We keep hearing the same story from mid-size food and household-goods packers: people lift cases onto pallets all shift, backs give out, and there's no room for a fenced robot. I want a palletizing cell with a collaborative arm and no fence. We'd build about 120 a year, arm included, and I'd like parts and labour under €60,000 a cell. These customers have fitters but no robot engineers, so a failed joint has to be repairable on their floor.

The cases are 370 x 235 x 145 mm, up to 19 kg, and arrive on a roller line 815 mm above the floor, five a minute. They go on 1200 x 1000 x 144 mm pallets without overhang, to at least 1.5 m including the pallet, with 1150 x 950 mm slip sheets between layers. Filling must carry on at a second pallet while a full one is taken away. The tool face should be ISO 9409-1-50-4-M6, so customers can fit their own grippers later.

Most sites can spare 5.2 x 3.8 m for the equipment. Keep the whole cell under 1,000 kg, and make the heavy part movable by forklift. There's a 230 V single-phase 16 A supply, from which we may draw 3 kW, and air at 6 bar. Floors get washed, so the arm will be splashed, and feet and pallet trucks will knock whatever stands low. People walk past all day: work to ISO/TS 15066 and ISO 13855, with safety functions at PL d, category 3. If power or air fails, the case must not drop.

---

**What the arm must hold and reach**

1. **Load.** A 19 kg case and a head of about 5 kg make 24 kg; I size for 25 kg. The worst static case is the arm stretched level with the head hanging down.

2. **Pallets on both sides of a narrow base.** Side by side in front of the arm, with centres 650 mm off its middle, the farthest case would lie 1.77 m away. On opposite sides, both pallets are centred on the first axis. The upper arm runs 330 mm beside that axis and its hub reaches about 470 mm, so the pallets start at 540 mm.

3. **A fixed pedestal, not a lift column.** Upper arm and forearm are 950 and 750 mm, so the wrist reaches 1700 mm from J2. J2 stands 1400 mm above the floor. The far corner of the bottom layer needs √(1451² + 819²) = 1666 mm. A base 100 mm higher would need 1718 mm and fail. Eleven layers (144 + 11 x 145 = 1739 mm) stay within reach, with 160 mm of lift above them. A lift axis would add cost and mass for height nobody asked for.

**Six joints, four drive sizes**

4. **One cartridge per joint.** Hollow reducer, motor, brake, encoder and board form one unit that leaves its link whole. Motors hung outside would be simpler, but would widen the arm and expose its wiring. With estimated link masses:

| Joint | Needs | Rated |
|---|---|---|
| J1 | about 150 kg m² to swing | 1150 N m, so 7.7 rad/s² |
| J2 | 417 N m load + about 635 links = 1050 | 1150 N m |
| J3 | about 360 N m | 400 N m |
| J4 | 25 x 9.81 x (0.185 + 0.05) = 58 N m, plus wrist | 137 N m |
| J5 | 25 x 9.81 x 0.05 = 12 N m with the case level, more when it banks in a swing | 80 N m |
| J6 | mostly inertia | 80 N m |

 J1 and J2 share a 160:1 cycloidal reducer rated 1200 N m. Their 9 N m motors give about 1150 N m at 80% efficiency. J3 to J6 use strain wave reducers. The J2 brake holds 12 x 160 = 1920 N m, and J3's 640 N m. Each reducer's crossed roller bearing carries the next link; J1's sees the full 1050 N m as tilt.

5. **Cast links.** The upper arm, in A356 with 8 mm walls, carries about 545 N m at its waist. Over π x 67² x 8 mm³ that is 5 MPa, so stiffness and casting decide the wall. Milling from solid wastes most of the block, and die-casting tools don't pay at 120 a year. Sand casting serves the cost aim. Each bend has a covered opening, through which the core leaves and hands and keys enter.

**Working without a fence**

6. **Speed follows people.** Taking 26 kg reduced mass and 25 N/mm for a chest, contact at 250 mm/s gives 0.25 x √(26 x 25,000) = 200 N and 0.8 J, against 280 N and 1.6 J allowed. At 1000 mm/s it would be 800 N. Force sensing alone would therefore mean slow running all day. Two 275° laser scanners at opposite corners permit 1000 mm/s while their fields are empty, 250 mm/s with someone within 2.1 m of the working space, and a stop within 1.5 m. The operator's place is left out of the stop field, but lies in the slow one.

7. **Two channels.** Every joint has a spoked torque sensor with two gauge bridges, and an encoder with two heads. Two safety processors compare them.

**Holding a case when supplies fail**

8. **A foam head with 32 cells.** Separate suction cups would depend on where the case's flaps lie. The cells' open area is 32 x 474 = 15,200 mm², so 19 kg needs 186 N / 0.0152 m² = 12 kPa. A ball shuts each leaking cell.

9. **Stored vacuum.** The vacuum valve keeps its state without current, flaps close the ejectors, and the brakes fall. A 5 l receiver dropping by 2 bar gives 10 l of free air, about 3 s for two 105 l/min ejectors, while the arm sets the case down.

**Base, infeed and sheets**

10. **Stiff where the arm stands.** The column is 200 x 200 x 10 mm tube on a 20 mm plate across two 100 x 180 x 5 mm rails. The legs are only 440 mm apart, so 1050 N m puts a 2.4 kN couple on them: the feet must be anchored. Hollow sections keep the mass down, and two fork tubes take the forklift.

11. **Infeed.** Forty 32 mm rollers at 36 mm pitch put about ten under a case. Three driven zones keep waiting cases from pushing on the one being picked.

12. **Sheets lean at 38°.** Tan 38° is 0.78, above the friction I expect of card, so they slide down to their stops and take less floor than lying flat.

**Wiring and air**

13. The arm's harness runs through sleeves in the hollow joints, tied with slack for twist. The 10 mm air hose would not fit beside it in the wrist's 16 mm bore, so it runs outside. A gland on the deck and an eye on the shoulder hold it, giving J1 and J2 a loop each.

**Making, at 120 cells a year**

- Foot and links: sand cast, machined at joints and cover faces, powder coated.
- Covers and head shell: moulded PC-ABS, 3 mm walls, 1° draft; screw wells follow the mould's pull.
- Motor carriers, rotor shafts, torque sensors, tool flange: turned, then milled or drilled.
- Cable sleeves, clamps and stays: sintered PA12, without moulds.
- Frames: sawn tube and laser-cut plate, welded. The column cap is faced after welding, which would pull a finished face out of true.
- Panels: 2 mm laser-cut, folded sheet; brackets 3 mm.
- Bought: reducers, motors, brakes, encoders, scanners, controller, rollers, ejectors, cabinet and screen.

**Assembly and service**

1. Weld and coat the base; add feet, controller, panels and deck.
2. Build each cartridge on the bench.
3. Build the arm from the foot outward: screw each link on from inside, then insert its own drive. The upper arm has none, and the elbow goes on with both of its drives in place.
4. Draw in the harness, earth every link, close the covers on gaskets, and bolt the arm onto its pins.
5. Fit the head and hose.
6. On site, screw the outriggers to the base and place infeed, operator station and magazine; level and anchor everything.

To change a drive, the fitter draws back the harness, takes off the arm beyond that joint and pulls the cartridge out. At J1, J4 and J5 the next drive has to come out first, because it covers some of the inner screws. Two side screws release the head.

**Check against the brief**

The model that follows lacks three things: the head's catch, a sealed housing for the controller and bumpers for the scanners. All of them hold up its release.

- 19 kg case: to be tested. By estimated link masses, J2 and J3 have only about 10% in hand at full stretch, less 12 N m with the head's 50 mm offset outward and what the head's catch (see below) will weigh. The masses have to be worked out, with larger drives if they pass the ratings. The reducers' ratings and tilting loads are unconfirmed.
- Five a minute: to be tested. The farthest place takes about 3.7 m each way, so some 10 s a cycle, and sheets add about a second, which leaves one for working the catch. With someone near, it falls to about two a minute: missed then. Can the buyer keep walkways 2.1 m clear of the working space, or accept that?
- Roller line at 815 mm: met, axles at 799 mm plus 16 mm radius.
- Stack of 1.5 m: met in reach, 1739 mm. The pallet's own load limit may come first: ten layers of 19 kg cases weigh 2470 kg. The case's mass and the pallet's limit are entered at the screen, and the PLC ends each stack there; may heavy cases then stay below 1.5 m?
- No overhang: not shown. The pattern, 1195 x 985 mm, has only 2.5 mm to spare at each end, and real pallets may stand off by more. Their tolerance and the arm's have to be added up, the 5 mm gaps between cases narrowed to suit, and the result tested with real pallets.
- Slip sheets, second pallet: provided; lifting one sheet at a time and pallet changeover are to be tested. Someone at a full pallet's outer edge, 1540 mm out, is 1.07 m from the circle of the arm's hub, and so stops the filling, which is a miss: the changeover needs fields that only slow the arm to 250 mm/s, and these have to be worked out.
- Tool face: met, four M6 on 50 mm, pilot 31.5 mm. A pin fixed in the flange would ask for a hole in every gripper, so the flange has the standard's 6 mm hole, and the pin is pressed into the head's stub. It is a diamond pin, because the pilot already centres the head.
- Floor: met, 4.72 x 3.40 m without supply leads. The scanner fields need clear floor beyond that.
- Mass: met by estimate, 840 kg of 1,000, which leaves 160 kg for the three missing things. Forklift: the base has its tubes; balance with the arm folded is to be tested.
- 230 V, 3 kW: to be tested. J1 and J2 at rated torque and full speed would take about 2 kW each, so the controller shares power: at 2.7 kW it slows all six joints together, which leaves 300 W for the cabinet. What that costs the cycle belongs to the test.
- 6 bar air, holding the case: to be tested, above all on leaky board. On such board it is missed in a blackout, and when air fails while the arm stands still or runs at 250 mm/s for someone near: the arm can't set the case down, and the receiver lasts 3 s once the compressor stops, or 0.75 m of slow travel. The head needs a spring-closed catch under the case; its control, its mass and its room between cases have to be worked out, and so has the short drop left where it must open to pick and set down.
- Splashes: missed at the controller; the arm's seals are to be tested. The base has vents 281 to 429 mm up, so it must not be hosed. Floors are washed, so the controller inside needs an IP54 housing, like the operator's cabinet; its cooling has to be worked out.
- Low knocks: missed at the scanners, to be tested elsewhere. The scanners begin 155 mm up, where a pallet truck's raised forks would meet them. Each needs an anchored steel bumper below its beam, in the 0.2 m of floor left on either side; its shape and its anchoring have to be worked out.
- Safety standards: to be validated on the finished cell. The stopping time has to be worked out first: by ISO 13855, with the beam at 260 mm, 1.5 m leaves (1500 - 1096) / 1600 = 0.25 s. So have each function's PL, and clamping, where a chest may take only 140 N.
- Repair on site: possible by layout; time to be tested, above all for J1. Lifting gear for the arm beyond it, and how a fitter sets a new drive's zero, have to be worked out.
- €60,000: not costed; parts and labour have to be priced before release. Sand castings, the fixed pedestal, shared drives and folded sheet serve it.

Weak spots: 1200 N m is a high rating for a reducer with a 214 mm flange, and its maker must confirm that and the tilting load. The hose's upper loop has an estimated 39 mm to spare at the end of J2's range.

design.py (build123d, millimetres) builds the pieces and their assembly, and ends with product, the parts list, where each made piece names the folder of its shop programs. Part 1 of 6:

FILE: design.py
"""Fenceless case palletizer: six-axis collaborative arm, vacuum head, base, infeed, sheet magazine and operator station."""

import math
from dataclasses import dataclass
from functools import cache

from build123d import *


# ======================================================================== sizes: the arm's axes
DECK = 800  # top of the base above the floor: so low that the arm reaches the far corners of a bottom layer
MOUNT = DECK + 230  # the arm's mounting face
SHOULDER_HEIGHT, UPPER_ARM, FOREARM = 370, 950, 750
ARM_OFFSET, WRIST_OFFSET, FLANGE_REACH = 330, 185, 180
SWING, LIFT, FOLD = 181.5, 50.5, -110  # J1 from +x, J2 above level, J3 from straight

# Each joint's reducer seats this far from where its axis crosses a neighbour's, and J1's from the mounting face.
J1_SEAT, J2_SEAT, J3_SEAT, J4_SEAT, J5_SEAT, J6_SEAT = 196, 188, 175, 178, 98, 130
J1_RISE = 28  # the foot's neck reaches this far up into the shoulder
SEAM = 3  # gap between two links, closed by the lip seal
SEAL_STRETCH, SEAL_LIP = 0.01, 3.6  # as a share of its diameter; height of its lip when free


# ======================================================================== sizes: the drives
@dataclass(frozen=True)
class Tail:
    """What sits behind a motor: bearing, brake, encoder and cable sleeve."""

    name: str
    bearing: str
    seat: float  # the bearing's bore
    bearing_d: float
    bore: float  # through the rotor shaft
    flats: float  # across the two that drive the brake's hub
    brake_d: float
    brake_h: float
    brake_circle: float
    brake_screw: tuple  # thread, length
    ring_d: float  # the encoder's code ring
    sleeve_d: float
    sleeve_bore: float
    collar_d: float


@dataclass(frozen=True)
class Drive:
    """One size of joint. z = 0 is the seat of the reducer's flange; the output looks up and the motor hangs below."""

    name: str
    reducer: str
    ratio: int
    flange_d: float
    flange_t: float
    circle: float  # of the flange's screws, and of those in the torque sensor's rim
    screw: tuple  # thread, length, count
    dowel: float
    body_d: float
    depth: float  # of the reducer's body below the seat
    out_z: float
    out_d: float
    out_circle: float
    out_screw: tuple
    pilot_d: float
    bore: float
    in_d: float
    in_circle: float
    in_screw: tuple
    stator_d: float
    stator_bore: float
    rotor_bore: float
    stack: float
    winding: float  # end winding, each side of the stack
    motor_nm: float
    brake_nm: float  # times the ratio it holds the load, and slips before the reducer's peak torque
    socket: tuple  # the motor's: width, height, foot
    carrier_d: float
    carrier_flange: float
    carrier_circle: float
    carrier_screw: tuple
    sensor_t: float
    hub_d: float
    spoke: float
    ring_t: float  # of the cast ring that the screws go into
    thread: float  # depth of their threads
    grams: tuple  # reducer housing, output, input; stack, windings, rotor
    tail: Tail

    stack_front = property(lambda s: -s.depth - 5.5 - s.winding)
    stack_rear = property(lambda s: s.stack_front - s.stack)
    wall_in = property(lambda s: s.stack_rear - s.winding - 3.5)
    wall_out = property(lambda s: s.wall_in - END_WALL)
    socket_z = property(lambda s: (s.stack_rear + s.wall_in) / 2)
    bearing_z = property(lambda s: s.wall_in - 1 - BEARING_WIDE)
    brake_back = property(lambda s: s.wall_out - s.tail.brake_h)
    board_z = property(lambda s: s.brake_back - ENCODER_H - ENCODER_POST)
    clamp_z = property(lambda s: s.board_z - BOARD_T - CLAMP_H)
    sensor_top = property(lambda s: s.out_z + s.sensor_t)
    brake = property(lambda s: s.tail.name + " light" * (s.tail is LARGE_TAIL and s.brake_nm < 10))  # the same frame with fewer springs
    play = property(lambda s: round(s.flange_d / 1800, 2))  # of the reducer and the sensor in their castings: H8 and f7


END_WALL, BEARING_WIDE, CARRIER_FLANGE_T, PILOT_H = 12, 7, 7, 3
BRAKE_SPIGOT, DISC_FLOAT, BRAKE_SOCKET, BRAKE_SOCKET_AT = 2, 0.4, (5, 8, 9), 24
ENCODER_H, ENCODER_POST, ENCODER_SPIGOT, ENCODER_SUNK, ENCODER_SCREWS_AT = 9, 3, 1.5, 3.5, 102
RING_LIP, SET_SCREW_Z, SET_SCREW_LONG = 1, -3.5, 6  # of the encoder's code ring
CLAMP_H, CLAMP_T, COLLAR_H = 10, 3, 3
BOARD_D, BOARD_BORE, BOARD_T, BOARD_CIRCLE, BOARD_SCREWS_AT = 76, 40, 1.6, 67, 60
PLUG_RADIUS = 32.5  # on the joint board, which has channel A on one half and channel B on the other
PLUG_AT = {"bus in": 17, "bus out": -17, "lamps": 80, "tool": -80, "encoder A": 124, "encoder B": -124, "gauge A": 162, "gauge B": -162}
CHANNELS = {"A": 1, "B": -1}  # and the side on which each lies
SENSOR_RELIEF, FOIL_T, FOIL_WIDE, GAUGE_PLUG, LEAD_D, LEAD_Z, GAUGE_LOOP = 0.5, 0.4, 3, (5, 7, 7), 2, 5.5, 18  # of a torque sensor and its gauges
LARGE_SOCKET, SMALL_SOCKET, SOCKET_LONG, MOTOR_PLUG_LONG = (18.3, 6.9, 8), (13.8, 5.4, 6), 12, 12  # three poles at 5.7 and at 4.2
PLAY = 0.04  # of a turned pilot in its bore, on the diameter
DOWEL_PLAY, DOWEL_FLOAT = 0.03, 1  # a joint's dowel in its radial slot: across it and along it
FLATS_PLAY = 0.2  # of a rotor shaft's two flats in the brake's hub
LEAD_IN = 0.5
EDGE_BREAK = 0.3  # of the cut edges that a hand meets

LARGE_TAIL = Tail("45", "ball bearing 6809-2RS 45 x 58 x 7", seat=45, bearing_d=58, bore=38, flats=42.5, brake_d=118, brake_h=24, brake_circle=104,
                  brake_screw=(4, 25), ring_d=56, sleeve_d=36, sleeve_bore=31, collar_d=56)
SMALL_TAIL = Tail("25", "ball bearing 6805-2RS 25 x 37 x 7", seat=25, bearing_d=37, bore=21, flats=23.3, brake_d=76, brake_h=20, brake_circle=58,
                  brake_screw=(3, 20), ring_d=40, sleeve_d=19, sleeve_bore=16, collar_d=40)

# Reducers, motors and brakes are their makers' frame sizes in an OEM version: own hole circles and input flange, 200 V winding, large bore.
DRIVE_150 = Drive("150", "cycloidal reducer, hollow unit 214 with input flange, 160 to 1, 1200 N m, bore 44", ratio=160,
                  flange_d=214, flange_t=18, circle=198, screw=(8, 30, 12), dowel=6, body_d=178, depth=42,
                  out_z=42, out_d=150, out_circle=120, out_screw=(10, 30, 12), pilot_d=90, bore=44, in_d=88, in_circle=76, in_screw=(5, 45, 6),
                  stator_d=150, stator_bore=116, rotor_bore=98, stack=25, winding=7.5, motor_nm=9, brake_nm=12, socket=LARGE_SOCKET,
                  carrier_d=158, carrier_flange=177, carrier_circle=168, carrier_screw=(5, 16, 6),
                  sensor_t=16, hub_d=144, spoke=4, ring_t=27, thread=17, grams=(9600, 3640, 760, 900, 480, 650), tail=LARGE_TAIL)  # J1 and J2
DRIVE_115 = Drive("115", "strain wave reducer, hollow unit 45 with input flange, 160 to 1, 402 N m, bore 52", ratio=160,
                  flange_d=190, flange_t=16, circle=176, screw=(6, 25, 12), dowel=5, body_d=160, depth=44,
                  out_z=34, out_d=134, out_circle=100, out_screw=(8, 25, 12), pilot_d=76, bore=52, in_d=70, in_circle=61, in_screw=(4, 45, 6),
                  stator_d=115, stator_bore=87, rotor_bore=72, stack=25, winding=6.5, motor_nm=4.3, brake_nm=4, socket=LARGE_SOCKET,
                  carrier_d=123, carrier_flange=148, carrier_circle=136, carrier_screw=(5, 16, 6),
                  sensor_t=14, hub_d=122, spoke=3, ring_t=21, thread=13, grams=(6900, 2100, 560, 550, 300, 370), tail=LARGE_TAIL)  # J3
DRIVE_85 = Drive("85", "strain wave reducer, hollow unit 32 with input flange, 100 to 1, 137 N m, bore 36", ratio=100,
                 flange_d=142, flange_t=11, circle=130, screw=(5, 20, 8), dowel=4, body_d=115, depth=32,
                 out_z=26, out_d=97, out_circle=72, out_screw=(6, 20, 8), pilot_d=54, bore=36, in_d=50, in_circle=43, in_screw=(3, 40, 4),
                 stator_d=85, stator_bore=63, rotor_bore=51, stack=23, winding=5.5, motor_nm=2.4, brake_nm=2, socket=SMALL_SOCKET,
                 carrier_d=93, carrier_flange=114, carrier_circle=104, carrier_screw=(4, 16, 4),
                 sensor_t=10, hub_d=88, spoke=3, ring_t=19, thread=12, grams=(2990, 890, 260, 310, 160, 190), tail=SMALL_TAIL)  # J4
DRIVE_70 = Drive("70", "strain wave reducer, hollow unit 25 with input flange, 100 to 1, 87 N m, bore 27", ratio=100,
                 flange_d=110, flange_t=9, circle=101, screw=(4, 16, 8), dowel=3, body_d=90, depth=27,
                 out_z=22, out_d=76, out_circle=57, out_screw=(5, 16, 8), pilot_d=42, bore=27, in_d=41, in_circle=33.5, in_screw=(3, 35, 4),
                 stator_d=70, stator_bore=51, rotor_bore=40, stack=18, winding=5, motor_nm=1.25, brake_nm=2, socket=SMALL_SOCKET,
                 carrier_d=76, carrier_flange=89.6, carrier_circle=83, carrier_screw=(3, 12, 4),
                 sensor_t=9, hub_d=69, spoke=2.5, ring_t=15, thread=9, grams=(1400, 420, 180, 170, 95, 110), tail=SMALL_TAIL)  # J5 and J6


# ======================================================================== sizes: the links
@dataclass(frozen=True, eq=False)
class Mouth:
    """Where a link meets a joint. It either seats the reducer, or is a skirt over the reducer's output."""

    drive: Drive
    at: Location  # the drive's frame in the link
    radius: float  # of the skin there
    seat: bool
    band: float = 0  # width of the green seal ring behind a seat
    rise: float = 0


@dataclass(frozen=True, eq=False)
class Hatch:
    """A cover's plane, which looks out of the bend at an angle, and the oval opening in it."""

    corner: tuple
    angle: float
    out: float
    middle: float
    long: float  # half axes of the opening
    wide: float
    earth: bool = True  # a ledge in the opening carries the link's earth screw
    stay: bool = False  # another, across from it, carries a stay for the harness

    @property
    def plane(self):
        way = Vector(1, 0, 0).rotate(Axis.Z, self.angle)
        along = Vector(0, 0, 1).cross(way)
        return Plane(Vector(self.corner) + way * self.out + along * self.middle, x_dir=along, z_dir=way)

    @property
    def ears(self):
        return [(x * round(self.long * 0.7), y * round(self.wide * 0.7)) for x in (-1, 1) for y in (-1, 1)]

    @property
    def earth_screw(self):
        return Pos(0, self.wide - LEDGE_SCREW)

    @property
    def stay_screws(self):
        return [Pos(x, LEDGE_SCREW - self.wide) for x in both(STAY_SCREWS)]

    @property
    def ledge_screws(self):
        """Thread and place of each."""
        return [(5, self.earth_screw)] * self.earth + [(4, at) for at in self.stay_screws] * self.stay


@dataclass(frozen=True, eq=False)
class Link:
    """A hollow casting, drawn with its bends in XY. Rows: x, y of the inner edge; x, y of the outer edge; half the height."""

    rows: tuple
    wall: float
    mouths: tuple
    hatches: tuple


def axis_frame(x, y, way):
    return Plane((x, y, 0), x_dir=(0, 0, 1), z_dir=way).location


SHOULDER = Link(
    rows=((194, -119, 194, 119, 119), (170, -119, 116, 119, 119), (152, -119, 38, 120, 120), (140, -120, -40, 121, 121), (131, -120, -102, 122, 122),
          (124, -127, -126, 98, 124), (124, -137, -126, 35, 124), (124, -152, -125, -45, 124), (124, -178, -124, -125, 124), (124, -205, -124, -205, 124)),
    wall=8,
    mouths=(Mouth(DRIVE_150, axis_frame(0, J1_SEAT - SHOULDER_HEIGHT, (0, 1, 0)), 124, seat=False, rise=J1_RISE), Mouth(DRIVE_150, axis_frame(J2_SEAT, 0, (1, 0, 0)), 119, seat=True)),
    hatches=(Hatch((0, 0), 131, 18, middle=-3, long=139, wide=104),))
UPPER = Link(
    rows=((119, 145, -119, 145, 119), (119, 128, -119, 92, 119), (119, 111, -121, 30, 120), (122, 94, -128, -38, 123), (132, 80, -116, -108, 121),
          (152, 72, -42, -142, 115), (192, 68, 60, -130, 103), (260, 66, 190, -106, 88), (360, 66, 340, -84, 77), (480, 69, 490, -71, 71),
          (600, 73, 630, -65, 70), (710, 77, 770, -66, 73), (780, 80, 885, -76, 82), (818, 84, 990, -88, 97), (838, 93, 1057, -44, 106),
          (844, 108, 1059, 22, 107), (844, 130, 1056, 90, 106), (844, 158, 1056, 158, 106)),
    wall=8,
    mouths=(Mouth(DRIVE_150, axis_frame(0, ARM_OFFSET - J2_SEAT, (0, -1, 0)), 119, seat=False), Mouth(DRIVE_115, axis_frame(UPPER_ARM, ARM_OFFSET - J3_SEAT, (0, -1, 0)), 106, seat=False)),
    hatches=(Hatch((0, 0), 240, 26, middle=23, long=135, wide=101, stay=True), Hatch((UPPER_ARM, 0), 300, 2, middle=1, long=109, wide=82, earth=False)))
ELBOW = Link(
    rows=((106, 181, -106, 181, 106), (106, 157, -106, 114, 106), (106, 130, -110, 40, 108), (108, 104, -117, -50, 112), (114, 88, -55, -121, 113),
          (124, 85, 30, -116, 104), (138, 84, 100, -90, 89), (160, 83, 148, -83, 83), (184, 82, 184, -82, 82)),
    wall=7,
    mouths=(Mouth(DRIVE_115, axis_frame(0, J3_SEAT, (0, 1, 0)), 106, seat=True), Mouth(DRIVE_85, axis_frame(J4_SEAT, 0, (1, 0, 0)), 82, seat=True, band=44)),
    hatches=(Hatch((0, 0), 228, 12, middle=-1, long=118, wide=96),))
FORE = Link(
    rows=((175, 81, 175, -81, 81), (230, 81, 230, -81, 81), (320, 76, 320, -76, 76), (430, 71, 435, -72, 71), (530, 68, 560, -72, 70), (600, 67, 665, -80, 76),
          (645, 67, 735, -94, 83), (668, 69, 800, -92, 86), (678, 77, 836, -36, 83), (682, 86, 827, 25, 74), (682, 95, 818, 68, 68), (682, 104, 818, 104, 68)),
    wall=6,
    mouths=(Mouth(DRIVE_85, axis_frame(J4_SEAT, 0, (1, 0, 0)), 81, seat=False), Mouth(DRIVE_70, axis_frame(FOREARM, J5_SEAT, (0, 1, 0)), 68, seat=True)),
    hatches=(Hatch((FOREARM, 0), 310, 2, middle=-16, long=93, wide=72, stay=True),))
WRIST = Link(
    rows=((68, 90, -68, 90, 68), (68, 83, -70, 52, 69), (68, 76, -80, 12, 75), (69, 68, -86, -36, 80), (73, 62, -38, -86, 79), (81, 61, 22, -81, 71),
          (96, 61, 76, -63, 62), (115, 61, 110, -61, 61), (136, 61, 136, -61, 61)),
    wall=6,
    mouths=(Mouth(DRIVE_70, axis_frame(0, WRIST_OFFSET - J5_SEAT, (0, -1, 0)), 68, seat=False), Mouth(DRIVE_70, axis_frame(J6_SEAT, 0, (1, 0, 0)), 61, seat=True, band=26)),
    hatches=(Hatch((0, 0), 238, 14, middle=5, long=73, wide=63),))

RIM_T, EAR_R = 12, 8  # flange round a cover's opening
LEDGE_OUT, LEDGE_SCREW, EARTH_LEDGE, STAY_LEDGE = 17, 8, 18, 30  # from the opening's edge to a ledge's end and to its screws; the ledges' widths
STAY_SCREWS, STAY_FOOT, STAY_RING_WIDE, STAY_WALL = 14, 5, 12, 3
STAYS = {"Upper arm stay": (UPPER, (150, 0, 0), 28, 14, (0, 30, 0)),
         "Forearm stay": (FORE, (FOREARM - 72, -52, 0), 18, 8, (-18, 14, 6))}  # link, middle and bore of its ring, its rod, and where that leaves the ledge
COVER_WALL, COVER_SEAT, WELL_D, COVER_PAD, DRAFT = 3, 3.5, 9, 8, 1
GASKET_T, FOAM_GAP, RUBBER_GAP = 1.5, 1, 1.2  # gaskets as cut; foam is squeezed by a third and solid rubber by a fifth
BAND_WALL, BAND_GLUE = 4, 0.4  # of a green ring, and the gap under it
STOCK = 2.5  # left on cast faces that are machined
LENS_WIDE, LENS_FROM = 24, 66  # the status lens runs over the shoulder's crown, from this height above the cover's plane
LAMP_BOARD, LAMP_HOLES, LAMP_AT, LAMP_PLUG = (84, 44), (74, 34), Pos(10, 0, 94), -20  # under the lens
STRAP_WIDE, STRAP_T, HOSE_D = 14, 2, 10
STRAPS = {"Shoulder strap": (SHOULDER, 180, 1, 10), "Upper arm strap": (UPPER, 290, 1, 22), "Elbow strap": (UPPER, 700, 1, 16),
          "Forearm strap": (FORE, 206, -1, 3), "Wrist strap": (FORE, 590, -1, 3)}  # link, place along it, side of the hose's eye, its height
EYE_PLAY, EYE_GRIP, GRIP_RUN = 2, 0.4, 100  # an eye's bore is wider than the hose, but the shoulder's narrower; from that one to the hose's next corners
J1_LOOP = (215, 420, DECK + 190), (215, 420, MOUNT + 165)  # outer corners of the hose's loop behind the foot
J2_LOOP = (-110, 20, 280), (-20, -120, 255), (170, -40, 125)  # and of its loop behind the hub, in the upper arm's frame

FOOT_D, FOOT_FLANGE, FOOT_SKIRT_D, FOOT_WAIST_D, FOOT_BAND = 304, 22, 284, 242, 56
FOOT_BOLT_CIRCLE, FOOT_POCKET = 274, 28
FOOT_BORE, FLOOR_D, FLOOR_CIRCLE, FLOOR_SUNK, FLOOR_T = 220, 250, 236, 6, 2
FLOOR_SCREW_COUNT = 16  # so close that the thin floor presses its gasket all round
FOOT_DOWEL, PIN_SEAT, DIAMOND_LAND, DIAMOND_PRESS = 10, 12, 0.3, 0.02  # the pins go down to the ends of blind reamed holes; a land is a share of the diameter
FOOT_EARTH, FOOT_EARTH_FACE = (138.5, -55, 11), 14  # the earth strap's screw and its spot face
PAD_X, PAD_WIDE, PAD_HIGH, PORT_Z, PORT_D = 150, 78, 78, 39, 52  # connector pad at the back of the foot
PORT_PLATE, PORT_SCREWS, PORT_PLATE_T, PORT_HOLE = 70, 56, 3, 40.5
PORT_FACE = RUBBER_GAP + PORT_PLATE_T

# The tool face is ISO 9409-1-50-4-M6.
TOOL_CIRCLE, TOOL_PILOT, TOOL_PILOT_DEPTH, TOOL_DOWEL, TOOL_FACE_D, TOOL_BOSS = 50, 31.5, 6, 6, 63, 6
TOOL_PIN_SEAT = 6  # a tool's pin is pressed so deep into the tool, and stands out as far
TOOL_FLANGE_D, TOOL_PLATE, TOOL_GRIP, TOOL_EDGE = 120, 11, 9, 3
TOOL_SOCKET, TOOL_SOCKET_PITCH, TOOL_SOCKET_AT, TOOL_SOCKET_Z, TOOL_SOCKET_SUNK, TOOL_SOCKET_FACE = 8, 0.5, 112.5, 36, 1, 11  # in the flange's side

PITCH = {3: 0.5, 4: 0.7, 5: 0.8, 6: 1, 8: 1.25, 10: 1.5, 12: 1.75, 16: 2, 20: 2.5}
CORE = {3: 2.5, 4: 3.3, 5: 4.2, 6: 5, 8: 6.8, 10: 8.5, 12: 10.2, 16: 14, 20: 17.5}
CLEAR = {3: 3.4, 4: 4.5, 5: 5.5, 6: 6.6, 8: 9, 10: 11, 12: 13.5, 16: 17.5}
CAP_HEAD = {3: (5.5, 2.5), 4: (7, 3), 5: (8.5, 4), 6: (10, 5), 8: (13, 6), 10: (16, 8), 12: (18, 10), 16: (24, 14)}  # diameter, key
BUTTON_HEAD = {4: (7.6, 2.2, 2.5), 5: (9.5, 2.75, 3), 6: (10.5, 3.3, 4)}  # diameter, height, key

NUT = {4: (7, 3.2), 5: (8, 4.7), 6: (10, 5.2), 20: (30, 18)}  # across flats, height
RIVET_NUT, RIVET_SINK = {4: (6, 9, 4.5), 5: (7, 10, 5.5), 6: (9, 12, 6.5), 8: (11, 14, 8)}, 1.2  # hole, length as set, thread; depth of the head

# ======================================================================== sizes: the vacuum head (z = 0 is its gripping face)
HEAD_LONG, HEAD_WIDE, HEAD_CORNER, HEAD_HIGH, HEAD_SHIFT = 340, 200, 45, 112, 50  # the J6 axis stands off the middle
PAD_T, PAD_INSET, PAD_SLOT, SUCTION_T = 20, 5, (20, 28), 4
PAD_ACCESS = 10  # a hole in the pad over each screw of its plate
SHELL_TOP, SHELL_ROUND, SHELL_WALL, SHELL_VENT, SHELL_VENT_AT = 76, 30, 3, (44, 12), (-70, 42)
CHAMBER_LONG, CHAMBER_WIDE, CHAMBER_HIGH, CHAMBER_FLOOR, CHAMBER_WALL, CHAMBER_BAR, CAP_T = 280, 156, 39, 9, 8, 22, 6
LAND_WIDE, FLOOR_RIB = 8, 4  # three lands under the chamber carry the suction plate; a rib inside takes the middle one's threads
LANDS = (LAND_WIDE - CHAMBER_WIDE) / 2, 0, (CHAMBER_WIDE - LAND_WIDE) / 2
CHAMBER_Z = PAD_T + SUCTION_T + FOAM_GAP
CHAMBER_TOP = CHAMBER_Z + CHAMBER_HIGH
CELL_PITCH, CELL_COUNT, CELL_ROWS = 34, 8, (-51, -17, 17, 51)  # suction cells
BALL_D, BALL_POCKET, BALL_LIFT, BALL_SEAT, SUCTION_SLOT = 6, 8, 7, 4, (12, 4.5)
EJECTOR_D, EJECTOR_LONG, EJECTOR_BORE, EJECTOR_Y, EJECTOR_Z, DUCT = 15, 80, 80.2, (CHAMBER_BAR - CHAMBER_WIDE) / 2, 20, 7  # in the chamber's thick wall
NOZZLE_D, EJECTOR_SEAT, EJECTOR_STEP, REAM_STOCK = 13, 28, 55, 0.2  # its bore is stepped: depths of the outer O-ring's seat and of the step
RING_LEAD, RING_LEADS = 30, (17, 14)  # half angle of the cones that lead the O-rings in, and their widths at the mouth and at the step
WINDOW_D, WINDOWS = 12, [(x, EJECTOR_Y + 9) for x in (-3 * CELL_PITCH, 3 * CELL_PITCH)]  # from the chamber to each ejector's waist
G14, G14_PITCH, G14_CORE, PORT_THREAD = 13.16, 1.337, 11.8, 9  # G1/4 ports
AIR_PORT, SWITCH_PORT, ELBOW_HIGH = (17, EJECTOR_Y), (-60, 18), 30
STUB_FLANGE, STUB_D, STUB_LONG, STUB_BORE = 12, 38, 22, 18
SOCKET_SCREW_Z, STUB_SUNK, SOCKET_SUNK, SIDE_SUNK = 90, 6.5, 9, 5
VALVES, VALVES_Z, VALVES_SUNK, VALVE_WAY = (90, 26, 13), 21, 4.5, 4  # valve block on the chamber's thick wall
VALVE_PORTS = {"supply": (AIR_PORT[0], 28), "ejectors": (AIR_PORT[0] - 12, EJECTOR_Z), "blow-off": (AIR_PORT[0] + 12, 28)}  # x and height
BREAK_THROUGH = 2  # of the blow-off way, past the thick wall into the chamber
VALVE_SCREWS = [(AIR_PORT[0] + x, 28) for x in (-25, 25)]
TOOL_LEAD_D, LEAD_SLOT, LEAD_SLOT_AT, LEAD_CLIP_X = 4, (30, 13), (123, -30), 102  # the lead from the flange enters the shell here
CLIP_WIDE, CLIP_T, CLIP_SCREW, CLIP_THREAD = 10, 1.2, 10, 5  # its P-clip
BALL_ON_SLOT = math.sqrt(BALL_D**2 - SUCTION_SLOT[1] ** 2) / 2 + 0.02
SUCTION_SCREWS = [(k * CELL_PITCH, y) for k in (-3, -1, 1, 3) for y in LANDS]  # between the cells
SHELL_SCREWS = [(x, y * (CHAMBER_WIDE - CHAMBER_WALL) / 2) for x in (-118, 118) for y in (-1, 1)]
CAP_SCREWS = [(y, z) for y in (-70, 0, 70) for z in (CHAMBER_FLOOR / 2, CHAMBER_HIGH - CHAMBER_WALL / 2)]

# ======================================================================== sizes: the base
BASE_X, BASE_LONG, BASE_WIDE = -60, 1460, 540  # middle and outside of the frame
HOOD_LONG, HOOD_WIDE, HOOD_HIGH, FASCIA_MIDDLE = 1360, 570, 200, 240
SKIN_T, BRACKET_T = 2, 3  # the two sheet thicknesses
RAIL, RAIL_TOP = (100, 180, 5), DECK - 120  # box sections: width, height, wall
LEG, TIE, FORK, COLUMN = (100, 100, 5), (80, 80, 4), (200, 100, 5), (200, 200, 10)
RAIL_BOTTOM = RAIL_TOP - RAIL[1]
SOLE, SOLE_T, SOLE_Z, FOOT_ANCHORS, LUG_T, VENT = 120, 20, 50, 200, 12, 7  # under each leg
LEG_Z = SOLE_Z + SOLE_T
SILL_Z, FORKS_APART, SHELF = 170, 380, (560, 480)
SHELF_Z = SILL_Z + TIE[1] / 2
PALLET, PALLET_Y = (1200, 1000, 144), 540  # one on each side, centred on J1; its inner edge lies outside the circle that the upper arm's hub sweeps
PALLET_STOP, STOP_PLATE_T, FAR_STOP_X = (40, 60, 3), 8, 520  # two tubes pass under the sills, and stop both pallets
PALLET_GUIDE, PALLET_GUIDE_Z, PALLET_FLARE, GUIDE_LAP = (60, 260, 20), 80, (35, 90), 60  # beside the first stop
OUTRIGGER_LONG, OUTRIGGER_FOOT, OUTRIGGER_SCREWS, KEY_HOLE = 1490, 1410, 44, 16  # to a pallet's outer corner, from two opposite legs
SCANNER_OUT, SCANNER_PLATE, SCANNER_SCREWS, SCANNER_LEAD = 1390, (100, 90, 6), (70, 44), 6  # on each outrigger
SCANNER, SCANNER_WINDOW, SCANNER_PLUG, GROMMET_OUT, GROMMET_D = (112, 80), (84, 104, 54), (15, 45), 1260, 16  # its beam runs 260 above the floor
RECEIVER, RECEIVER_AT, RECEIVER_SCREWS = (140, 350), (-445, 170, SHELF_Z + 80), 390  # 5 l of air, on the far sill
PANEL_Z, PANEL_HIGH, PANEL_LAP, PANEL_SCREWS = (SHELF_Z + RAIL_BOTTOM) / 2, RAIL_BOTTOM - SHELF_Z - 10, 20, 200
BRIDGE, BRIDGE_T, GUSSET, GUSSET_T = (400, 480), 20, 90, 10
ADAPTER_T, COLUMN_CAP_T, ADAPTER_SCREWS, ADAPTER_SUNK = 24, 23, 130, 13
CAP_DOWEL_CIRCLE, CAP_DOWELS_AT, CAP_RELIEF = 144, 25, (13, 5)
STRINGER_Y, STRINGER_FLANGE, STRINGER_LONG = 247, 33, 1300
DECK_SCREW_Y, DECK_SCREWS_X = 267, (60, 180, 616)
BAR_LONG, BAR_LEG, BAR_X, BAR_Y = 300, 30, -405, 235
LAMP_X, LAMP_Y, LAMP_D, LAMP_TIERS, BUTTON_HOLE = 615, 220, 55, (85, 55, 62, 22), 22.5
STOP_X, STOP_HIGH, STOP_BOX, STOP_BASE, STOP_LID, STOP_WALL, STOP_SCREWS = 620, 150, 68, 27, 26, 2.5, (40, 54)
DECK_GLANDS = {"robot": (365, 0, 32), "earth": (355, -55, 20), "stop": (555, -128, 20), "air": (150, 135, 20)}  # x, y, thread
GLAND = {20: (24, 13, 27), 32: (36, 21, 35)}  # across flats, thickest cable, height
ROBOT_CABLE_D, ROBOT_BEND, CABLE_TIE, TIES_APART = 20, 100, (8, 1.5), 48  # two ties on the robot cable, where it turns down to the deck
CONTROLLER, CONTROLLER_X, CONTROLLER_SCREWS = (410, 370, 280), 130, (440, 310)
PANEL_GLANDS, PANEL_GLAND_Z = {"earth": 5, "Cabinet": 45, "Signal": 85, "air": 135}, RECEIVER_AT[2]
SENSOR_D, PALLET_SENSOR_Z = 18, SILL_Z - 75

# ======================================================================== sizes: the infeed
INFEED_X, INFEED_LONG, INFEED_Y, INFEED_WIDE = -1560, 1520, 170, 540  # middle; between the webs
INFEED_TOP, INFEED_DEEP, INFEED_FLANGE = DECK + 17, 170, 40
ROLLER_D, ROLLER_PITCH, ROLLER_COUNT, FIRST_ROLLER, ROLLER_Z, AXLE_D = 32, 36, 40, -866, INFEED_TOP - 18, 8
BELT_D, GROOVE_D, GROOVES = 4, 24, (20, 34)  # round belts from roller to roller, in from the near web
ZONES = {5: range(0, 10), 15: range(10, 21), 30: range(21, ROLLER_COUNT)}  # each motor roller, and the rollers that it drives: one case, one case and two
MOTOR_AXLE, MOTOR_AXLE_OUT, ZONE_SENSORS, INFEED_EARTH = 12, 15, (-1290, -1680), (-2110, INFEED_TOP - 137)
GUIDE, GUIDE_LONG, GUIDE_X, GUIDE_Z, LANE_Y, LANE_WIDE = (10, 50), 1450, -1585, INFEED_TOP + 38, 160, 245
ROD_D, LONG_ROD, SHORT_ROD, LONG_RODS, NEAR_ROD, FAR_RODS = 14, 445, 190, (-1195, -1080), -2020, (-2100, -1400)
GUIDE_BLOCK, ROD_CLAMP, CLAMP_HIGH, ROD_THREAD = (150, 120), (44, 30), 53, 14
END_STOP_X, END_STOP_HIGH, END_STOP_FOOT = -845, 63, 55
END_PLATE, END_PLATE_X, END_PLATE_SCREWS = (320, 160), -960, (270, 90)
INFEED_LEGS, INFEED_LEG_TOP, INFEED_LEG_SCREWS, INFEED_TIE, INFEED_TIE_Z = (-1960, -915), 760, (680, 735), (40, 60, 3), 420
AIR_UNIT_X, AIR_UNIT_SCREWS = -1110, 110
LEAD_BOX, LEAD_BOX_NOSE, LEAD_BOX_SCREWS, LEAD_BOXES_X = (50, 26, 22), 10, 30, {"eye 1": -1425, "air switch": -1890}  # in the near frame's channel

# ======================================================================== sizes: the operator station
POST, POST_X, POST_Y, POST_TOP, POST_PLATE, POST_PLATE_T, ANCHORS = (150, 100, 5), -2270, -200, 1975, 320, 15, 250
STATION_FRONT = -550
CABINET, CABINET_X, CABINET_Z, CABINET_SCREWS, DOOR_DEEP = (320, 750, 300), -2260, 860, (90, 690), 20  # width, height, depth
GEAR_PLATE, GEAR_SCREWS, GEAR_STANDOFF, GEAR_RAILS, DIN_LONG = (270, 640), (230, 600), 20, (180, 0, -180), 240
PLATE_EARTH, CABINET_EARTH, DOOR_EARTH, EARTH_BOSS = (-115, -280), (90, -340), (120, -320), 10  # earth points
LOCK_T, TONGUE_T, BARREL_D, BARREL_END = 0.6, 1, 5.6, 16  # serrated washer and ring lug at each of them
DOOR_BUTTONS = {"stop": (0, 260), "reset": (52, 190), "start": (-52, 190)}
DOOR_LOCK, PLUGS_Y, PLUGS_Z, CABINET_T = (-100, 100), {"Cabinet": 10, "Signal": -155}, 60, 1.5
PLUG_FLANGE, PLUG_SCREWS, PLUG_CUT_OUT, PLUG_HOOD = (43, 93, 4), (32, 83), (35, 60), (43, 73, 76)  # heavy-duty connector, size 10B
SOCKET_HIGH, LATCH, LATCH_STUDS, PLUG_GLAND = 29, (2, 50, 32), 36, 100
INSERTS = {"Cabinet": (1, 3, 14, 2.5, -1, "3 poles and earth, 400 V 16 A"),
           "Signal": (3, 6, 7, 1.6, 1, "18 poles and earth, 250 V 10 A")}  # contacts across and along, their pitch and diameter; side of the coding pin; kind
PIN_LONG, EARTH_CONTACT, CODING_PIN = 12, (4, 27), (5, 12, 27)  # diameter and place of the last two, which are longer than the contacts and meet first
MAIN_SWITCH, SWITCH_BLOCK = (290, 200), (48, 48, 55)  # its height and depth in the cabinet's left wall
ENTRY, ENTRY_Z, ENTRY_SCREWS, TERMINAL_PITCH = (270, 40, 17), 190, (250, 24), 17  # cable entry frame under the cabinet
ENTRY_CABLES = {"earth": 4, "mains": 10, "base earth": 6, "stack light": 6, "zone 3": 5, "zone 2": 5, "zone 1": 5,
                "eye 3": 4, "eye 2": 4, "eye 1": 4, "air switch": 5, "screen data": 9, "screen power": 9}
ENTRY_X = {name: (k - (len(ENTRY_CABLES) - 1) / 2) * TERMINAL_PITCH for k, name in enumerate(ENTRY_CABLES)}
GEAR = {"Main breaker": (0, -80, 36, 85, 70, "breaker with residual current trip, type F 30 mA, 2 poles, 230 V 16 A, for DIN rail", 260),
        "Contactor": (0, -30, 45, 80, 85, "safety contactor, 24 V 12 A, coil 24 V, for DIN rail", 350),
        "Power supply": (0, 50, 70, 125, 125, "power supply 230 V to 24 V 10 A, for DIN rail", 1000),
        "Safety controller": (1, -68, 68, 100, 120, "safety controller, 24 V 8 W, two channels, for DIN rail", 400),
        "PLC": (1, 36, 130, 100, 80, "programmable controller, 24 V 12 W, 14 inputs, 10 outputs, for DIN rail", 450),
        "Terminals": (2, 0, 225, 60, 50, "terminal strip with earth terminals and 4 A fuse terminals, 6 mm2, for DIN rail", 410)}  # rail, place, width, height, depth, kind, grams
SCREEN_BOX, SCREEN_X, SCREEN_Z, SCREEN, DISPLAY, SCREEN_RISE = (500, 370, 110), -2310, 1505, (410, 224), (356, 180), 20
DISPLAY_ROOM = 1.5  # round the glass, which lies in a bed of adhesive
HANDLE_CENTRES, HANDLE_OUT, HANDLE_D, KEY_AT = 160, 56, 20, (216, -146)
NOTICE, NOTICE_Z = (146, 245), 1765
STACK_Z, STACK_OUT, STACK_D, STACK_TIERS = 1925, 50, 70, (70, 57, 57, 57, 57)

# ======================================================================== sizes: the sheet magazine, and what the cell works on
TRAY, TRAY_RIM, TRAY_EDGE, TRAY_TILT = (1300, 990), 50, (1470, -190, 465), 38  # the middle of its low edge
FINGER, FINGERS_APART, SIDE_GUIDE, SIDE_GUIDE_UP = (40, 200, 8), 880, (200, 60, 45), 770
GUIDE_SLOT, KNOB_D, KNOB_HIGH, KNOB_STUD = 12, 32, 24, 16  # a side guide is set to the sheets, under two knobs
STAND_LONG, STAND_Y, STAND_POSTS, STAND_FEET, RIB, RIB_LONG = 1360, (-50, 430), 940, 1200, (80, 40, 3), 860
SHEETS, CASE, CARD_T, CASE_GAP = (1150, 950, 30), (370, 235, 145), 4, 5
# The arm reaches every place on both pallets, and clears both stacks, up to eleven layers: 1739 mm with the pallet
FULL_LAYERS, FREE_PLACES, WAITING = 3, 2, 3
PALLET_AT = 0, -PALLET_Y - PALLET[1] / 2
APPROACH, NESTLE, RELEASE = (300, 40), (25, 20), (2, 0)  # a case comes down clear of its neighbours, and then closes up: how high, and how far aside

# ======================================================================== features that many pieces share
UP = (Align.CENTER, Align.CENTER, Align.MIN)
DOWN = (Align.CENTER, Align.CENTER, Align.MAX)


def revolved(*profile):
    """A body of revolution about z, from (radius, z) corners."""
    with BuildPart() as body:
        with BuildSketch(Plane.XZ):
            Polygon(*profile, align=None)
        revolve(axis=Axis.Z)
    return body.part


def ring(outer_d, inner_d, z0, z1):
    return revolved((inner_d / 2, z0), (outer_d / 2, z0), (outer_d / 2, z1), (inner_d / 2, z1))


def broken(r, z, dr, dz, c=LEAD_IN):
    """A chamfered corner of a profile: first the point on the face, then the one on the diameter."""
    return (r + dr * c, z), (r, z + dz * c)


def tapped(m, depth):
    """Cuts a blind thread downward at the current locations; the drill goes two pitches deeper."""
    deep = depth + 2 * PITCH[m]
    add(revolved((0, 0), (m / 2, 0), (m / 2, -depth), (CORE[m] / 2, -depth), (CORE[m] / 2, -deep), (0, -deep)), mode=Mode.SUBTRACT)


def bored(d, depth):
    """Cuts a hole downward at the current locations."""
    Cylinder(d / 2, depth, align=DOWN, mode=Mode.SUBTRACT)


def reamed(d, depth):
    """Cuts a blind dowel hole downward at the current locations; the drill goes deeper than the reamer."""
    add(revolved((0, 0), (d / 2, 0), (d / 2, -depth), (d / 2 - 0.1, -depth), (d / 2 - 0.1, -depth - 1), (0, -depth - 1)), mode=Mode.SUBTRACT)


def countersunk_edge(d, wide=1):
    """Cuts a lead-in at the mouth of a hole that runs downward from the current locations."""
    add(revolved((0, 0), (d / 2 + wide, 0), (d / 2, -wide), (0, -wide)), mode=Mode.SUBTRACT)


def around(circle, count, start=0, z=0):
    return [Pos(0, 0, z) * Rot(0, 0, start + k * 360 / count) * Pos(circle / 2, 0, 0) for k in range(count)]


def grid(xs, ys, z=0):
    return [Pos(x, y, z) for x in xs for y in ys]


def both(size):
    """The two places, size apart, either side of the middle."""
    return -size / 2, size / 2


FLIP = Rot(180, 0, 0)


# ======================================================================== fasteners
@cache
def make_screw(m, length):
    """ISO 4762."""
    head, key = CAP_HEAD[m]
    tip = min(0.12 * m, 0.6)
    with BuildPart() as screw:
        add(revolved((0, -length), (m / 2 - tip, -length), (m / 2, tip - length), (m / 2, 0), (head / 2, 0), (head / 2, 0.9 * m), (0.45 * head, m), (0, m)))
        with BuildSketch(Plane.XY.offset(m)):
            RegularPolygon(key / 2, 6, major_radius=False)
        extrude(amount=-0.55 * m, mode=Mode.SUBTRACT)
    return screw.part


@cache
def make_button_screw(m, length):
    """ISO 7380."""
    head, high, key = BUTTON_HEAD[m]
    tip = min(0.12 * m, 0.6)
    with BuildPart() as screw:
        add(revolved((0, -length), (m / 2 - tip, -length), (m / 2, tip - length), (m / 2, 0), (head / 2, 0), (head / 2, 0.15 * high), (0.45 * head, 0.4 * high), (0.25 * head, high), (0, high)))
        with BuildSketch(Plane.XY.offset(high)):
            RegularPolygon(key / 2, 6, major_radius=False)
        extrude(amount=-0.6 * high, mode=Mode.SUBTRACT)
    return screw.part


@cache
def make_sunk_screw(m, length):
    """ISO 10642."""
    with BuildPart() as screw:
        add(revolved((0, -length), (0.38 * m, -length), (m / 2, 0.12 * m - length), (m / 2, -0.62 * m), (1.12 * m, 0), (0, 0)))
        with BuildSketch():
            RegularPolygon(0.31 * m, 6, major_radius=False)
        extrude(amount=-0.44 * m, mode=Mode.SUBTRACT)
    return screw.part


@cache
def make_set_screw(m, length):
    """ISO 4026."""
    with BuildPart() as screw:
        add(revolved((0, -length), (m / 3, -length), (m / 2, m / 6 - length), (m / 2, -0.1 * m), (0.4 * m, 0), (0, 0)))
        with BuildSketch():
            RegularPolygon(m / 4, 6, major_radius=False)
        extrude(amount=-2 * m / 3, mode=Mode.SUBTRACT)
    return screw.part


@cache
def make_rivet_nut(m):
    hole, long, threaded = RIVET_NUT[m]
    r, neck = hole / 2, 0.4 * hole  # as set, without the collar that folds behind the sheet
    return revolved((neck, 0), (r + RIVET_SINK, 0), (r, -RIVET_SINK), (r, -long), (m / 2, -long), (m / 2, threaded - long), (neck, threaded - long))


def nut_seats(m, places):
    """Cuts countersunk holes for rivet nuts. Each place lies on a wall's face, and looks out of it."""
    r = RIVET_NUT[m][0] / 2
    with Locations(*places):
        add(revolved((0, 0), (r + RIVET_SINK, 0), (r, -RIVET_SINK), (r, -6), (0, -6)), mode=Mode.SUBTRACT)


@cache
def make_nut(m, flats=None, high=None):
    """ISO 4032, or the thin nut of a unit."""
    flats, high = (flats, high) if flats else NUT[m]
    corner, edge = flats / math.sqrt(3), min(0.062 * flats, high / 4)
    with BuildPart() as nut:
        with BuildSketch():
            RegularPolygon(flats / 2, 6, major_radius=False)
        extrude(amount=high)
        add(revolved((m / 2, 0), (flats / 2 + 0.1, 0), (corner + 0.1, edge), (corner + 0.1, high - edge), (flats / 2 + 0.1, high), (m / 2, high)), mode=Mode.INTERSECT)
    return nut.part


@cache
def make_dowel(d, length):
    """ISO 2338."""
    return revolved((0, 0), *broken(d / 2, 0, -1, 1, 0.4), *broken(d / 2, length, -1, -1, 0.4)[::-1], (0, length))


def make_diamond_pin(d, length):
    """Its upper half bears only on two lands, along y: it clocks a piece whose round dowel or pilot lies along x."""
    with BuildPart() as pin:
        add(make_dowel(d, length))
        add(make_dowel(d + DIAMOND_PRESS, length / 2))
        with BuildSketch(Plane.XY.offset(length)):
            Rectangle(2 * d, 2 * d)
            Polygon((0.35 * d, 0), (DIAMOND_LAND * d / 2, d / 2), (-DIAMOND_LAND * d / 2, d / 2), (-0.35 * d, 0), (-DIAMOND_LAND * d / 2, -d / 2), (DIAMOND_LAND * d / 2, -d / 2), align=None, mode=Mode.SUBTRACT)
        extrude(amount=-length / 2, mode=Mode.SUBTRACT)
    return pin.part


# ======================================================================== the drives: bought units
def dowel_angle(count):
    """A dowel stands half way between two screws."""
    return 180 + 180 / count


def dowel_grip(drive):
    """How far a joint's dowels reach into each of their two pieces."""
    return {6: 8, 5: 7, 4: 6, 3: 5}[drive.dowel]


def dowel_slot(dowel, depth):
    """Cuts a radial slot downward at the current locations. The pilot centres the joint; its dowel only clocks it."""
    with BuildPart() as slot:
        with BuildSketch():
            SlotCenterToCenter(DOWEL_FLOAT, dowel + DOWEL_PLAY)
        extrude(amount=-depth)
    add(slot.part, mode=Mode.SUBTRACT)


def carrier_screws(drive, z=0):
    return around(drive.carrier_circle, drive.carrier_screw[2], 180 / drive.carrier_screw[2], z)


def make_reducer_housing(d):
    back, spigot = -d.depth, d.stator_d / 2 - PLAY / 2
    body, bore = (d.body_d - d.play) / 2, d.bore / 2 + 4.4
    with BuildPart() as housing:
        add(revolved((d.in_d / 2 + 0.5, back - PILOT_H), *broken(spigot, back - PILOT_H, -1, 1), (spigot, back), *broken(body, back, -1, 1), (body, 0), (d.flange_d / 2, 0),
                     (d.flange_d / 2, d.flange_t), (body, d.flange_t), (body, d.out_z - 2), (d.out_d / 2 + 0.4, d.out_z - 2), (d.out_d / 2 + 0.4, 2), (bore, 2),
                     (bore, back + 11), (d.in_d / 2 + 0.5, back + 11)))
        with Locations(*around(d.circle, d.screw[2], z=d.flange_t)):
            bored(CLEAR[d.screw[0]], d.flange_t)
        with Locations(*around(d.circle, 1, dowel_angle(d.screw[2]), d.flange_t)):
            bored(d.dowel, d.flange_t)
        with Locations(*[at * FLIP for at in carrier_screws(d, back)]):
            bored(d.carrier_screw[0], 12)
    return housing.part


def make_reducer_output(d):
    """It turns in the housing on the unit's own crossed roller bearing."""
    bore = d.bore / 2 + 4.4
    with BuildPart() as output:
        add(revolved((bore, 2.3), (d.out_d / 2, 2.3), *broken(d.out_d / 2, d.out_z, -1, -1)[::-1], *broken(d.pilot_d / 2, d.out_z, 1, -1),
                     (d.pilot_d / 2, d.out_z - PILOT_H - 1), (bore, d.out_z - PILOT_H - 1)))
        with Locations(*around(d.out_circle, d.out_screw[2], z=d.out_z)):
            bored(d.out_screw[0], 2 * d.out_screw[0])
        with Locations(*around(d.out_circle, 1, dowel_angle(d.out_screw[2]), d.out_z)):
            bored(d.dowel, dowel_grip(d))
    return output.part


def make_reducer_input(d):
    end, top = -d.depth - PILOT_H - 1, d.out_z - PILOT_H - 2
    with BuildPart() as shaft:
        add(revolved(*broken(d.bore / 2, end, 1, 1, 0.3)[::-1], (d.in_d / 2, end), (d.in_d / 2, end + 14), (d.bore / 2 + 4, end + 14), (d.bore / 2 + 4, top), (d.bore / 2, top)))
        with Locations(*[at * FLIP for at in around(d.in_circle, d.in_screw[2], z=end)]):
            bored(d.in_screw[0], 12)
    return shaft.part


def make_stator(d):
    with BuildPart() as stack:
        outer, bore = (d.stator_d - PLAY) / 2, d.stator_bore / 2
        add(revolved((bore, d.stack_rear), *broken(outer, d.stack_rear, -1, 1, 0.3), (outer, d.stack_front), (bore, d.stack_front)))
        with Locations(*around(d.stator_bore, 24 if d.stator_d > 100 else 18, z=d.stack_rear)):
            Box(2.4, 1.2, d.stack, align=UP, mode=Mode.SUBTRACT)  # slot mouths between the teeth
    return stack.part


def make_windings(d):
    outer, inner = d.stator_d / 2 - 3, d.stator_bore / 2 + 1.3
    with BuildPart() as windings:
        for z, way in ((d.stack_front, 1), (d.stack_rear, -1)):
            tip = z + way * d.winding
            add(revolved((inner, z), (outer, z), *broken(outer, tip, -1, -way, 1.5)[::-1], *broken(inner, tip, 1, -way, 1.5)))
    return windings.part

def make_rotor(d):
    outer = d.stator_bore - 1.2
    with BuildPart() as rotor:
        add(revolved((d.rotor_bore / 2, d.stack_rear - 2), (outer / 2, d.stack_rear - 2), (outer / 2, d.stack_front + 2), *broken(d.rotor_bore / 2, d.stack_front + 2, 1, -1, 0.3)))
        with Locations(*around(outer, 28 if d.stator_d > 100 else 20, z=d.stack_rear - 2)):
            Box(5, 0.5, d.stack + 4, align=UP, mode=Mode.SUBTRACT)  # between the magnets
    return rotor.part


def plug_nose(d, play=0):
    """Keyed by a rib on one side."""
    wide, high, _ = d.socket
    with BuildPart() as nose:
        with BuildSketch(Plane.XY.offset(d.socket_z - SOCKET_LONG / 2)), Locations((d.carrier_d / 2 + high / 2, 0)):
            Rectangle(high - 2 + play, wide - 3 + play)
            with Locations((0, wide / 2 - 1.5)):
                Rectangle(1.5 + play, 1.4 + play)
        extrude(amount=SOCKET_LONG - 4 + play)
    return nose.part


def make_motor_socket(d):
    """For the three phases. Its foot is potted in the carrier, and brings the winding's leads out."""
    wide, high, foot = d.socket
    with BuildPart() as socket:
        with Locations((d.carrier_d / 2, 0, d.socket_z)):
            Box(high, wide, SOCKET_LONG, align=(Align.MIN, Align.CENTER, Align.CENTER))
            Cylinder(foot / 2 - 0.05, (d.carrier_d - d.stator_d) / 2 + 2.9, rotation=(0, 90, 0), align=DOWN)
        add(plug_nose(d, 0.1), mode=Mode.SUBTRACT)
    return socket.part


def make_motor_plug(d):
    wide, high, _ = d.socket
    with BuildPart() as plug:
        with Locations((d.carrier_d / 2 + high / 2, 0, d.socket_z - SOCKET_LONG / 2)):
            Box(high - 0.6, wide, MOTOR_PLUG_LONG, align=DOWN)
        add(plug_nose(d))
    return plug.part


def race(t, gap):
    """Where the two rings meet; the balls are drawn as a ridge on the inner one."""
    r = (t.bearing_d + t.seat) / 4 + gap
    return (r, BEARING_WIDE), (r, 5.5), (r + 1.3, 4.5), (r + 1.3, 2.5), (r, 1.5), (r, 0)


def make_bearing_outer(t):
    return revolved(*broken(t.bearing_d / 2, 0, -1, 1, 0.3), *broken(t.bearing_d / 2, BEARING_WIDE, -1, -1, 0.3)[::-1], *race(t, 0.1))


def make_bearing_inner(t):
    return revolved(*broken(t.seat / 2, 0, 1, 1), *broken(t.seat / 2, BEARING_WIDE, 1, -1)[::-1], *race(t, 0))


def make_wave_spring(t):
    """Three waves, 3 free and 2 as fitted: drawn by its crests and troughs."""
    with BuildPart() as spring:
        add(ring(t.bearing_d - 0.4, t.bearing_d - 5, 0, 2))
        for start, z in ((0, 0), (60, 0.8)):
            with Locations(*around(t.bearing_d - 5, 3, start, z)):
                Box(12, t.bearing_d / 3, 1.2, align=UP, mode=Mode.SUBTRACT)
    return spring.part


def encoder_screws(z=0):
    return [at * FLIP for at in around(BOARD_CIRCLE, 3, ENCODER_SCREWS_AT, z)]


def encoder_pilot(t):
    return t.ring_d + 5


def make_brake_body(t):
    """Flange, springs, armature and coil in one case. z = 0 is its mounting face. Its spigot sits in the bearing's bore, and its back centres the encoder."""
    hub, spigot, back = t.seat / 2 + 2.4, (t.bearing_d - PLAY) / 2, -t.brake_h
    with BuildPart() as body:
        add(revolved((hub, BRAKE_SPIGOT), *broken(spigot, BRAKE_SPIGOT, -1, -1, 0.3), (spigot, 0), (t.brake_d / 2, 0), *broken(t.brake_d / 2, back, -1, 1, 1)[::-1],
                     *broken(encoder_pilot(t) / 2, back, 1, 1, 0.3), (encoder_pilot(t) / 2, back + ENCODER_SPIGOT + 0.5), (hub, back + ENCODER_SPIGOT + 0.5),
                     (hub, -8.2), (t.brake_circle / 2 - 4, -8.2), (t.brake_circle / 2 - 4, -3.8), (hub, -3.8)))
        with Locations(*[at * FLIP for at in around(t.brake_circle, 3, z=back)]):
            bored(CLEAR[t.brake_screw[0]], t.brake_h)
            bored(CAP_HEAD[t.brake_screw[0]][0] + 1, brake_sunk(t))
        with Locations(*encoder_screws(back)):
            bored(3, 8)
        with Locations(*around(t.brake_d + BRAKE_SOCKET[0] - 1, 1, BRAKE_SOCKET_AT, -1)):
            Box(*BRAKE_SOCKET, align=DOWN)  # the coil's two-pole socket
    return body.part


def brake_sunk(t):
    return t.brake_h - t.brake_screw[1] + 7


def make_brake_disc(t):
    """Its hub floats on the shaft's two flats, between the bearing's inner ring and the encoder's ring."""
    bore, hub, front, end = (t.seat - 0.5) / 2, t.seat / 2 + 2, END_WALL - BEARING_WIDE - 1 - DISC_FLOAT, DISC_FLOAT - t.brake_h - 1
    with BuildPart() as disc:
        add(revolved((0, front), (hub, front), (hub, -4), (t.brake_circle / 2 - 5, -4), (t.brake_circle / 2 - 5, -8), (hub, -8), (hub, end), (0, end)))
        with BuildSketch():
            Circle(bore)
            Rectangle(t.seat, t.flats, mode=Mode.INTERSECT)
        extrude(amount=-end, both=True, mode=Mode.SUBTRACT)
        add(revolved((0, front), *broken(bore, front, 1, -1), (0, front - LEAD_IN)), mode=Mode.SUBTRACT)
    return disc.part


def set_screws(t):
    """Their tips bear on the shaft's flats. z = 0 lies on the brake's back."""
    return [at * Rot(0, 90, 0) for at in around(t.flats - FLATS_PLAY + 2 * SET_SCREW_LONG, 2, 90, SET_SCREW_Z)]


def make_encoder_reader(t):
    """z = 0 lies on the brake's back. Each of its two reading heads has a header, which plugs straight into the joint board."""
    bore, spigot = (t.ring_d + 1) / 2, (encoder_pilot(t) - PLAY) / 2
    with BuildPart() as reader:
        add(revolved((bore, ENCODER_SPIGOT), *broken(spigot, ENCODER_SPIGOT, -1, -1, 0.3), (spigot, 0), (BOARD_D / 2, 0), (BOARD_D / 2, -ENCODER_H), (bore, -ENCODER_H)))
        with Locations(*[at * FLIP for at in around(BOARD_CIRCLE, 3, BOARD_SCREWS_AT, -ENCODER_H - ENCODER_POST)]):
            Cylinder(3.2, ENCODER_POST, align=DOWN)
            bored(3, 10)
        with Locations(*encoder_screws(-ENCODER_H)):
            bored(CLEAR[3], ENCODER_H)
            bored(CAP_HEAD[3][0] + 0.5, ENCODER_SUNK)
        with Locations(*set_screws(t)):
            Cylinder(CLEAR[3] / 2, BOARD_D, mode=Mode.SUBTRACT)  # the key's way to the set screws
        with Locations(*[around(2 * PLUG_RADIUS, 1, PLUG_AT[f"encoder {channel}"], -ENCODER_H)[0] for channel in CHANNELS]):
            Box(3, 7, ENCODER_POST, align=DOWN)
    return reader.part


def make_encoder_ring(t):
    """Its lip stops on the shaft's end. The code runs round it behind the set screws."""
    bore, end = (t.seat - 1) / 2, 1 - ENCODER_H
    with BuildPart() as code:
        add(revolved(*broken(bore, -1, 1, -1)[::-1], (t.ring_d / 2, -1), (t.ring_d / 2, end), (t.bore / 2, end), (t.bore / 2, end + RING_LIP), (bore, end + RING_LIP)))
        with Locations(*set_screws(t)):
            Cylinder(1.5, 2 * SET_SCREW_LONG + 2, mode=Mode.SUBTRACT)
    return code.part


def gauge_circle(d):
    return (d.hub_d + d.body_d - 2) / 2


def gauge_spoke(d, channel):
    """The spoke along which a channel's foil and lead come in."""
    return Rot(0, 0, CHANNELS[channel] * 180 / d.out_screw[2])


def make_gauge_bridge(d, channel):
    """One full bridge on a foil, with its plug on the hub: channel A has every other spoke, and channel B the rest. z = 0 is the sensor's upper face."""
    # The tabs that carry the gauges down the spokes' flanks aren't drawn
    middle, plug = gauge_circle(d) / 2 + CHANNELS[channel] * (FOIL_WIDE + 1.5) / 2, d.out_circle / 2 + 1
    with BuildPart() as bridge:
        with BuildSketch():
            Circle(middle + FOIL_WIDE / 2)
            Circle(middle - FOIL_WIDE / 2, mode=Mode.SUBTRACT)
            if channel == "B":
                with Locations(gauge_spoke(d, "A") * Pos(middle, 0)):
                    Rectangle(2 * FOIL_WIDE, 2 * FOIL_WIDE, mode=Mode.SUBTRACT)
            with Locations(gauge_spoke(d, channel) * Pos((middle + plug) / 2, 0)):
                Rectangle(middle - plug, FOIL_WIDE)
        extrude(amount=FOIL_T)
        with Locations(gauge_spoke(d, channel) * Pos(plug, 0)):
            Box(*GAUGE_PLUG, align=UP)
    return bridge.part


def make_lip_seal(d, radius):
    """Stretched over the reducer's flange; its lip runs on the rim of the next link."""
    inner, outer = d.flange_d * (1 - SEAL_STRETCH) / 2, radius - 1.2
    return revolved((inner, 0), (outer, 0), (outer, SEAL_LIP), (outer - 1, SEAL_LIP), (outer - 2, 2.2), (inner, 2.2))


# ======================================================================== the drives: made pieces
def carrier_profile(d):
    back, tube, flange = -d.depth, d.carrier_d / 2, d.carrier_flange / 2
    return (*broken(d.stator_d / 2, back, 1, -1)[::-1], *broken(flange, back, -1, -1), (flange, back - CARRIER_FLANGE_T), (tube, back - CARRIER_FLANGE_T),
            *broken(tube, d.wall_out, -1, 1)[::-1], *broken(d.tail.bearing_d / 2 + 0.01, d.wall_out, 1, 1), (d.tail.bearing_d / 2 + 0.01, d.wall_in),
            (d.stator_d / 2 - 2, d.wall_in), (d.stator_d / 2 - 2, d.stack_rear), (d.stator_d / 2, d.stack_rear))


def make_motor_carrier(d):
    """The stator's bore also centres it on the reducer."""
    with BuildPart() as carrier:
        add(revolved(*carrier_profile(d)))
        with Locations(*carrier_screws(d, -d.depth)):
            bored(CLEAR[d.carrier_screw[0]], CARRIER_FLANGE_T)
        with Locations(*around(d.tail.brake_circle, 3, z=d.wall_in)):
            bored(d.tail.brake_screw[0], END_WALL)
        with Locations(Pos(d.carrier_d / 2, 0, d.socket_z) * Rot(0, 90, 0)):
            bored(d.socket[2], 8)
    return carrier.part


def shaft_profile(d):
    face, t = -d.depth - PILOT_H - 1, d.tail
    spigot, rotor, end = d.bore / 2 - 0.01, d.rotor_bore / 2 - 0.015, d.brake_back + 1 + RING_LIP - ENCODER_H
    bearing, brake, encoder = t.seat / 2 + 0.005, t.seat / 2 - 0.28, t.seat / 2 - 0.51  # k5; the brake's hub slides with 0.06, the encoder's ring with 0.02
    return ((t.bore / 2, face + 4), *broken(spigot, face + 4, -1, -1), (spigot, face), (rotor + 2.5, face), (rotor + 2.5, d.stack_front + 2), (rotor, d.stack_front + 2),
            *broken(rotor, d.stack_rear - 2, -1, 1, 0.3)[::-1], (t.seat / 2 + 1.2, d.stack_rear - 2), (t.seat / 2 + 1.2, d.wall_in - 1), (bearing, d.wall_in - 1),
            (bearing, d.bearing_z + 1), (brake, d.bearing_z), (brake, d.brake_back + 1), (encoder, d.brake_back), *broken(encoder, end, -1, 1, 0.3)[::-1], (t.bore / 2, end))


def make_rotor_shaft(d):
    with BuildPart() as shaft:
        add(revolved(*shaft_profile(d)))
        with Locations(*around(d.in_circle, d.in_screw[2], z=-d.depth - PILOT_H - 1)):
            bored(CLEAR[d.in_screw[0]], -d.depth - PILOT_H + 1 - d.stack_rear)
        with Locations(*[Pos(0, y, d.bearing_z) for y in both(d.tail.flats - FLATS_PLAY + 4)]):
            Box(d.tail.seat, 4, 50, align=DOWN, mode=Mode.SUBTRACT)  # flats for the brake and the encoder's ring
    return shaft.part


def sensor_profile(d):
    """z = 0 lies on the reducer's output. Only the hub touches it: spokes and rim stand clear."""
    bore, spigot, hub, rim = d.tail.sleeve_d / 2 + 0.3, (d.pilot_d - PLAY) / 2, d.hub_d / 2 - 1, (d.flange_d - d.play) / 2
    return ((bore, -PILOT_H), *broken(spigot, -PILOT_H, -1, 1), (spigot, 0), (hub, 0), (hub, SENSOR_RELIEF), (rim, SENSOR_RELIEF),
            *broken(rim, d.sensor_t, -1, -1)[::-1], *broken(bore, d.sensor_t, 1, -1))


def sensor_windows(d):
    """Radius, width and angle of the round-ended slots between the spokes."""
    radius, wide = gauge_circle(d) / 2, (d.body_d - 2 - d.hub_d) / 2
    return radius, wide, 360 / d.out_screw[2] - math.degrees((wide + d.spoke) / radius)


def collar_screws(d, z=0):
    return around(d.tail.collar_d - 9, 2, 90, z)
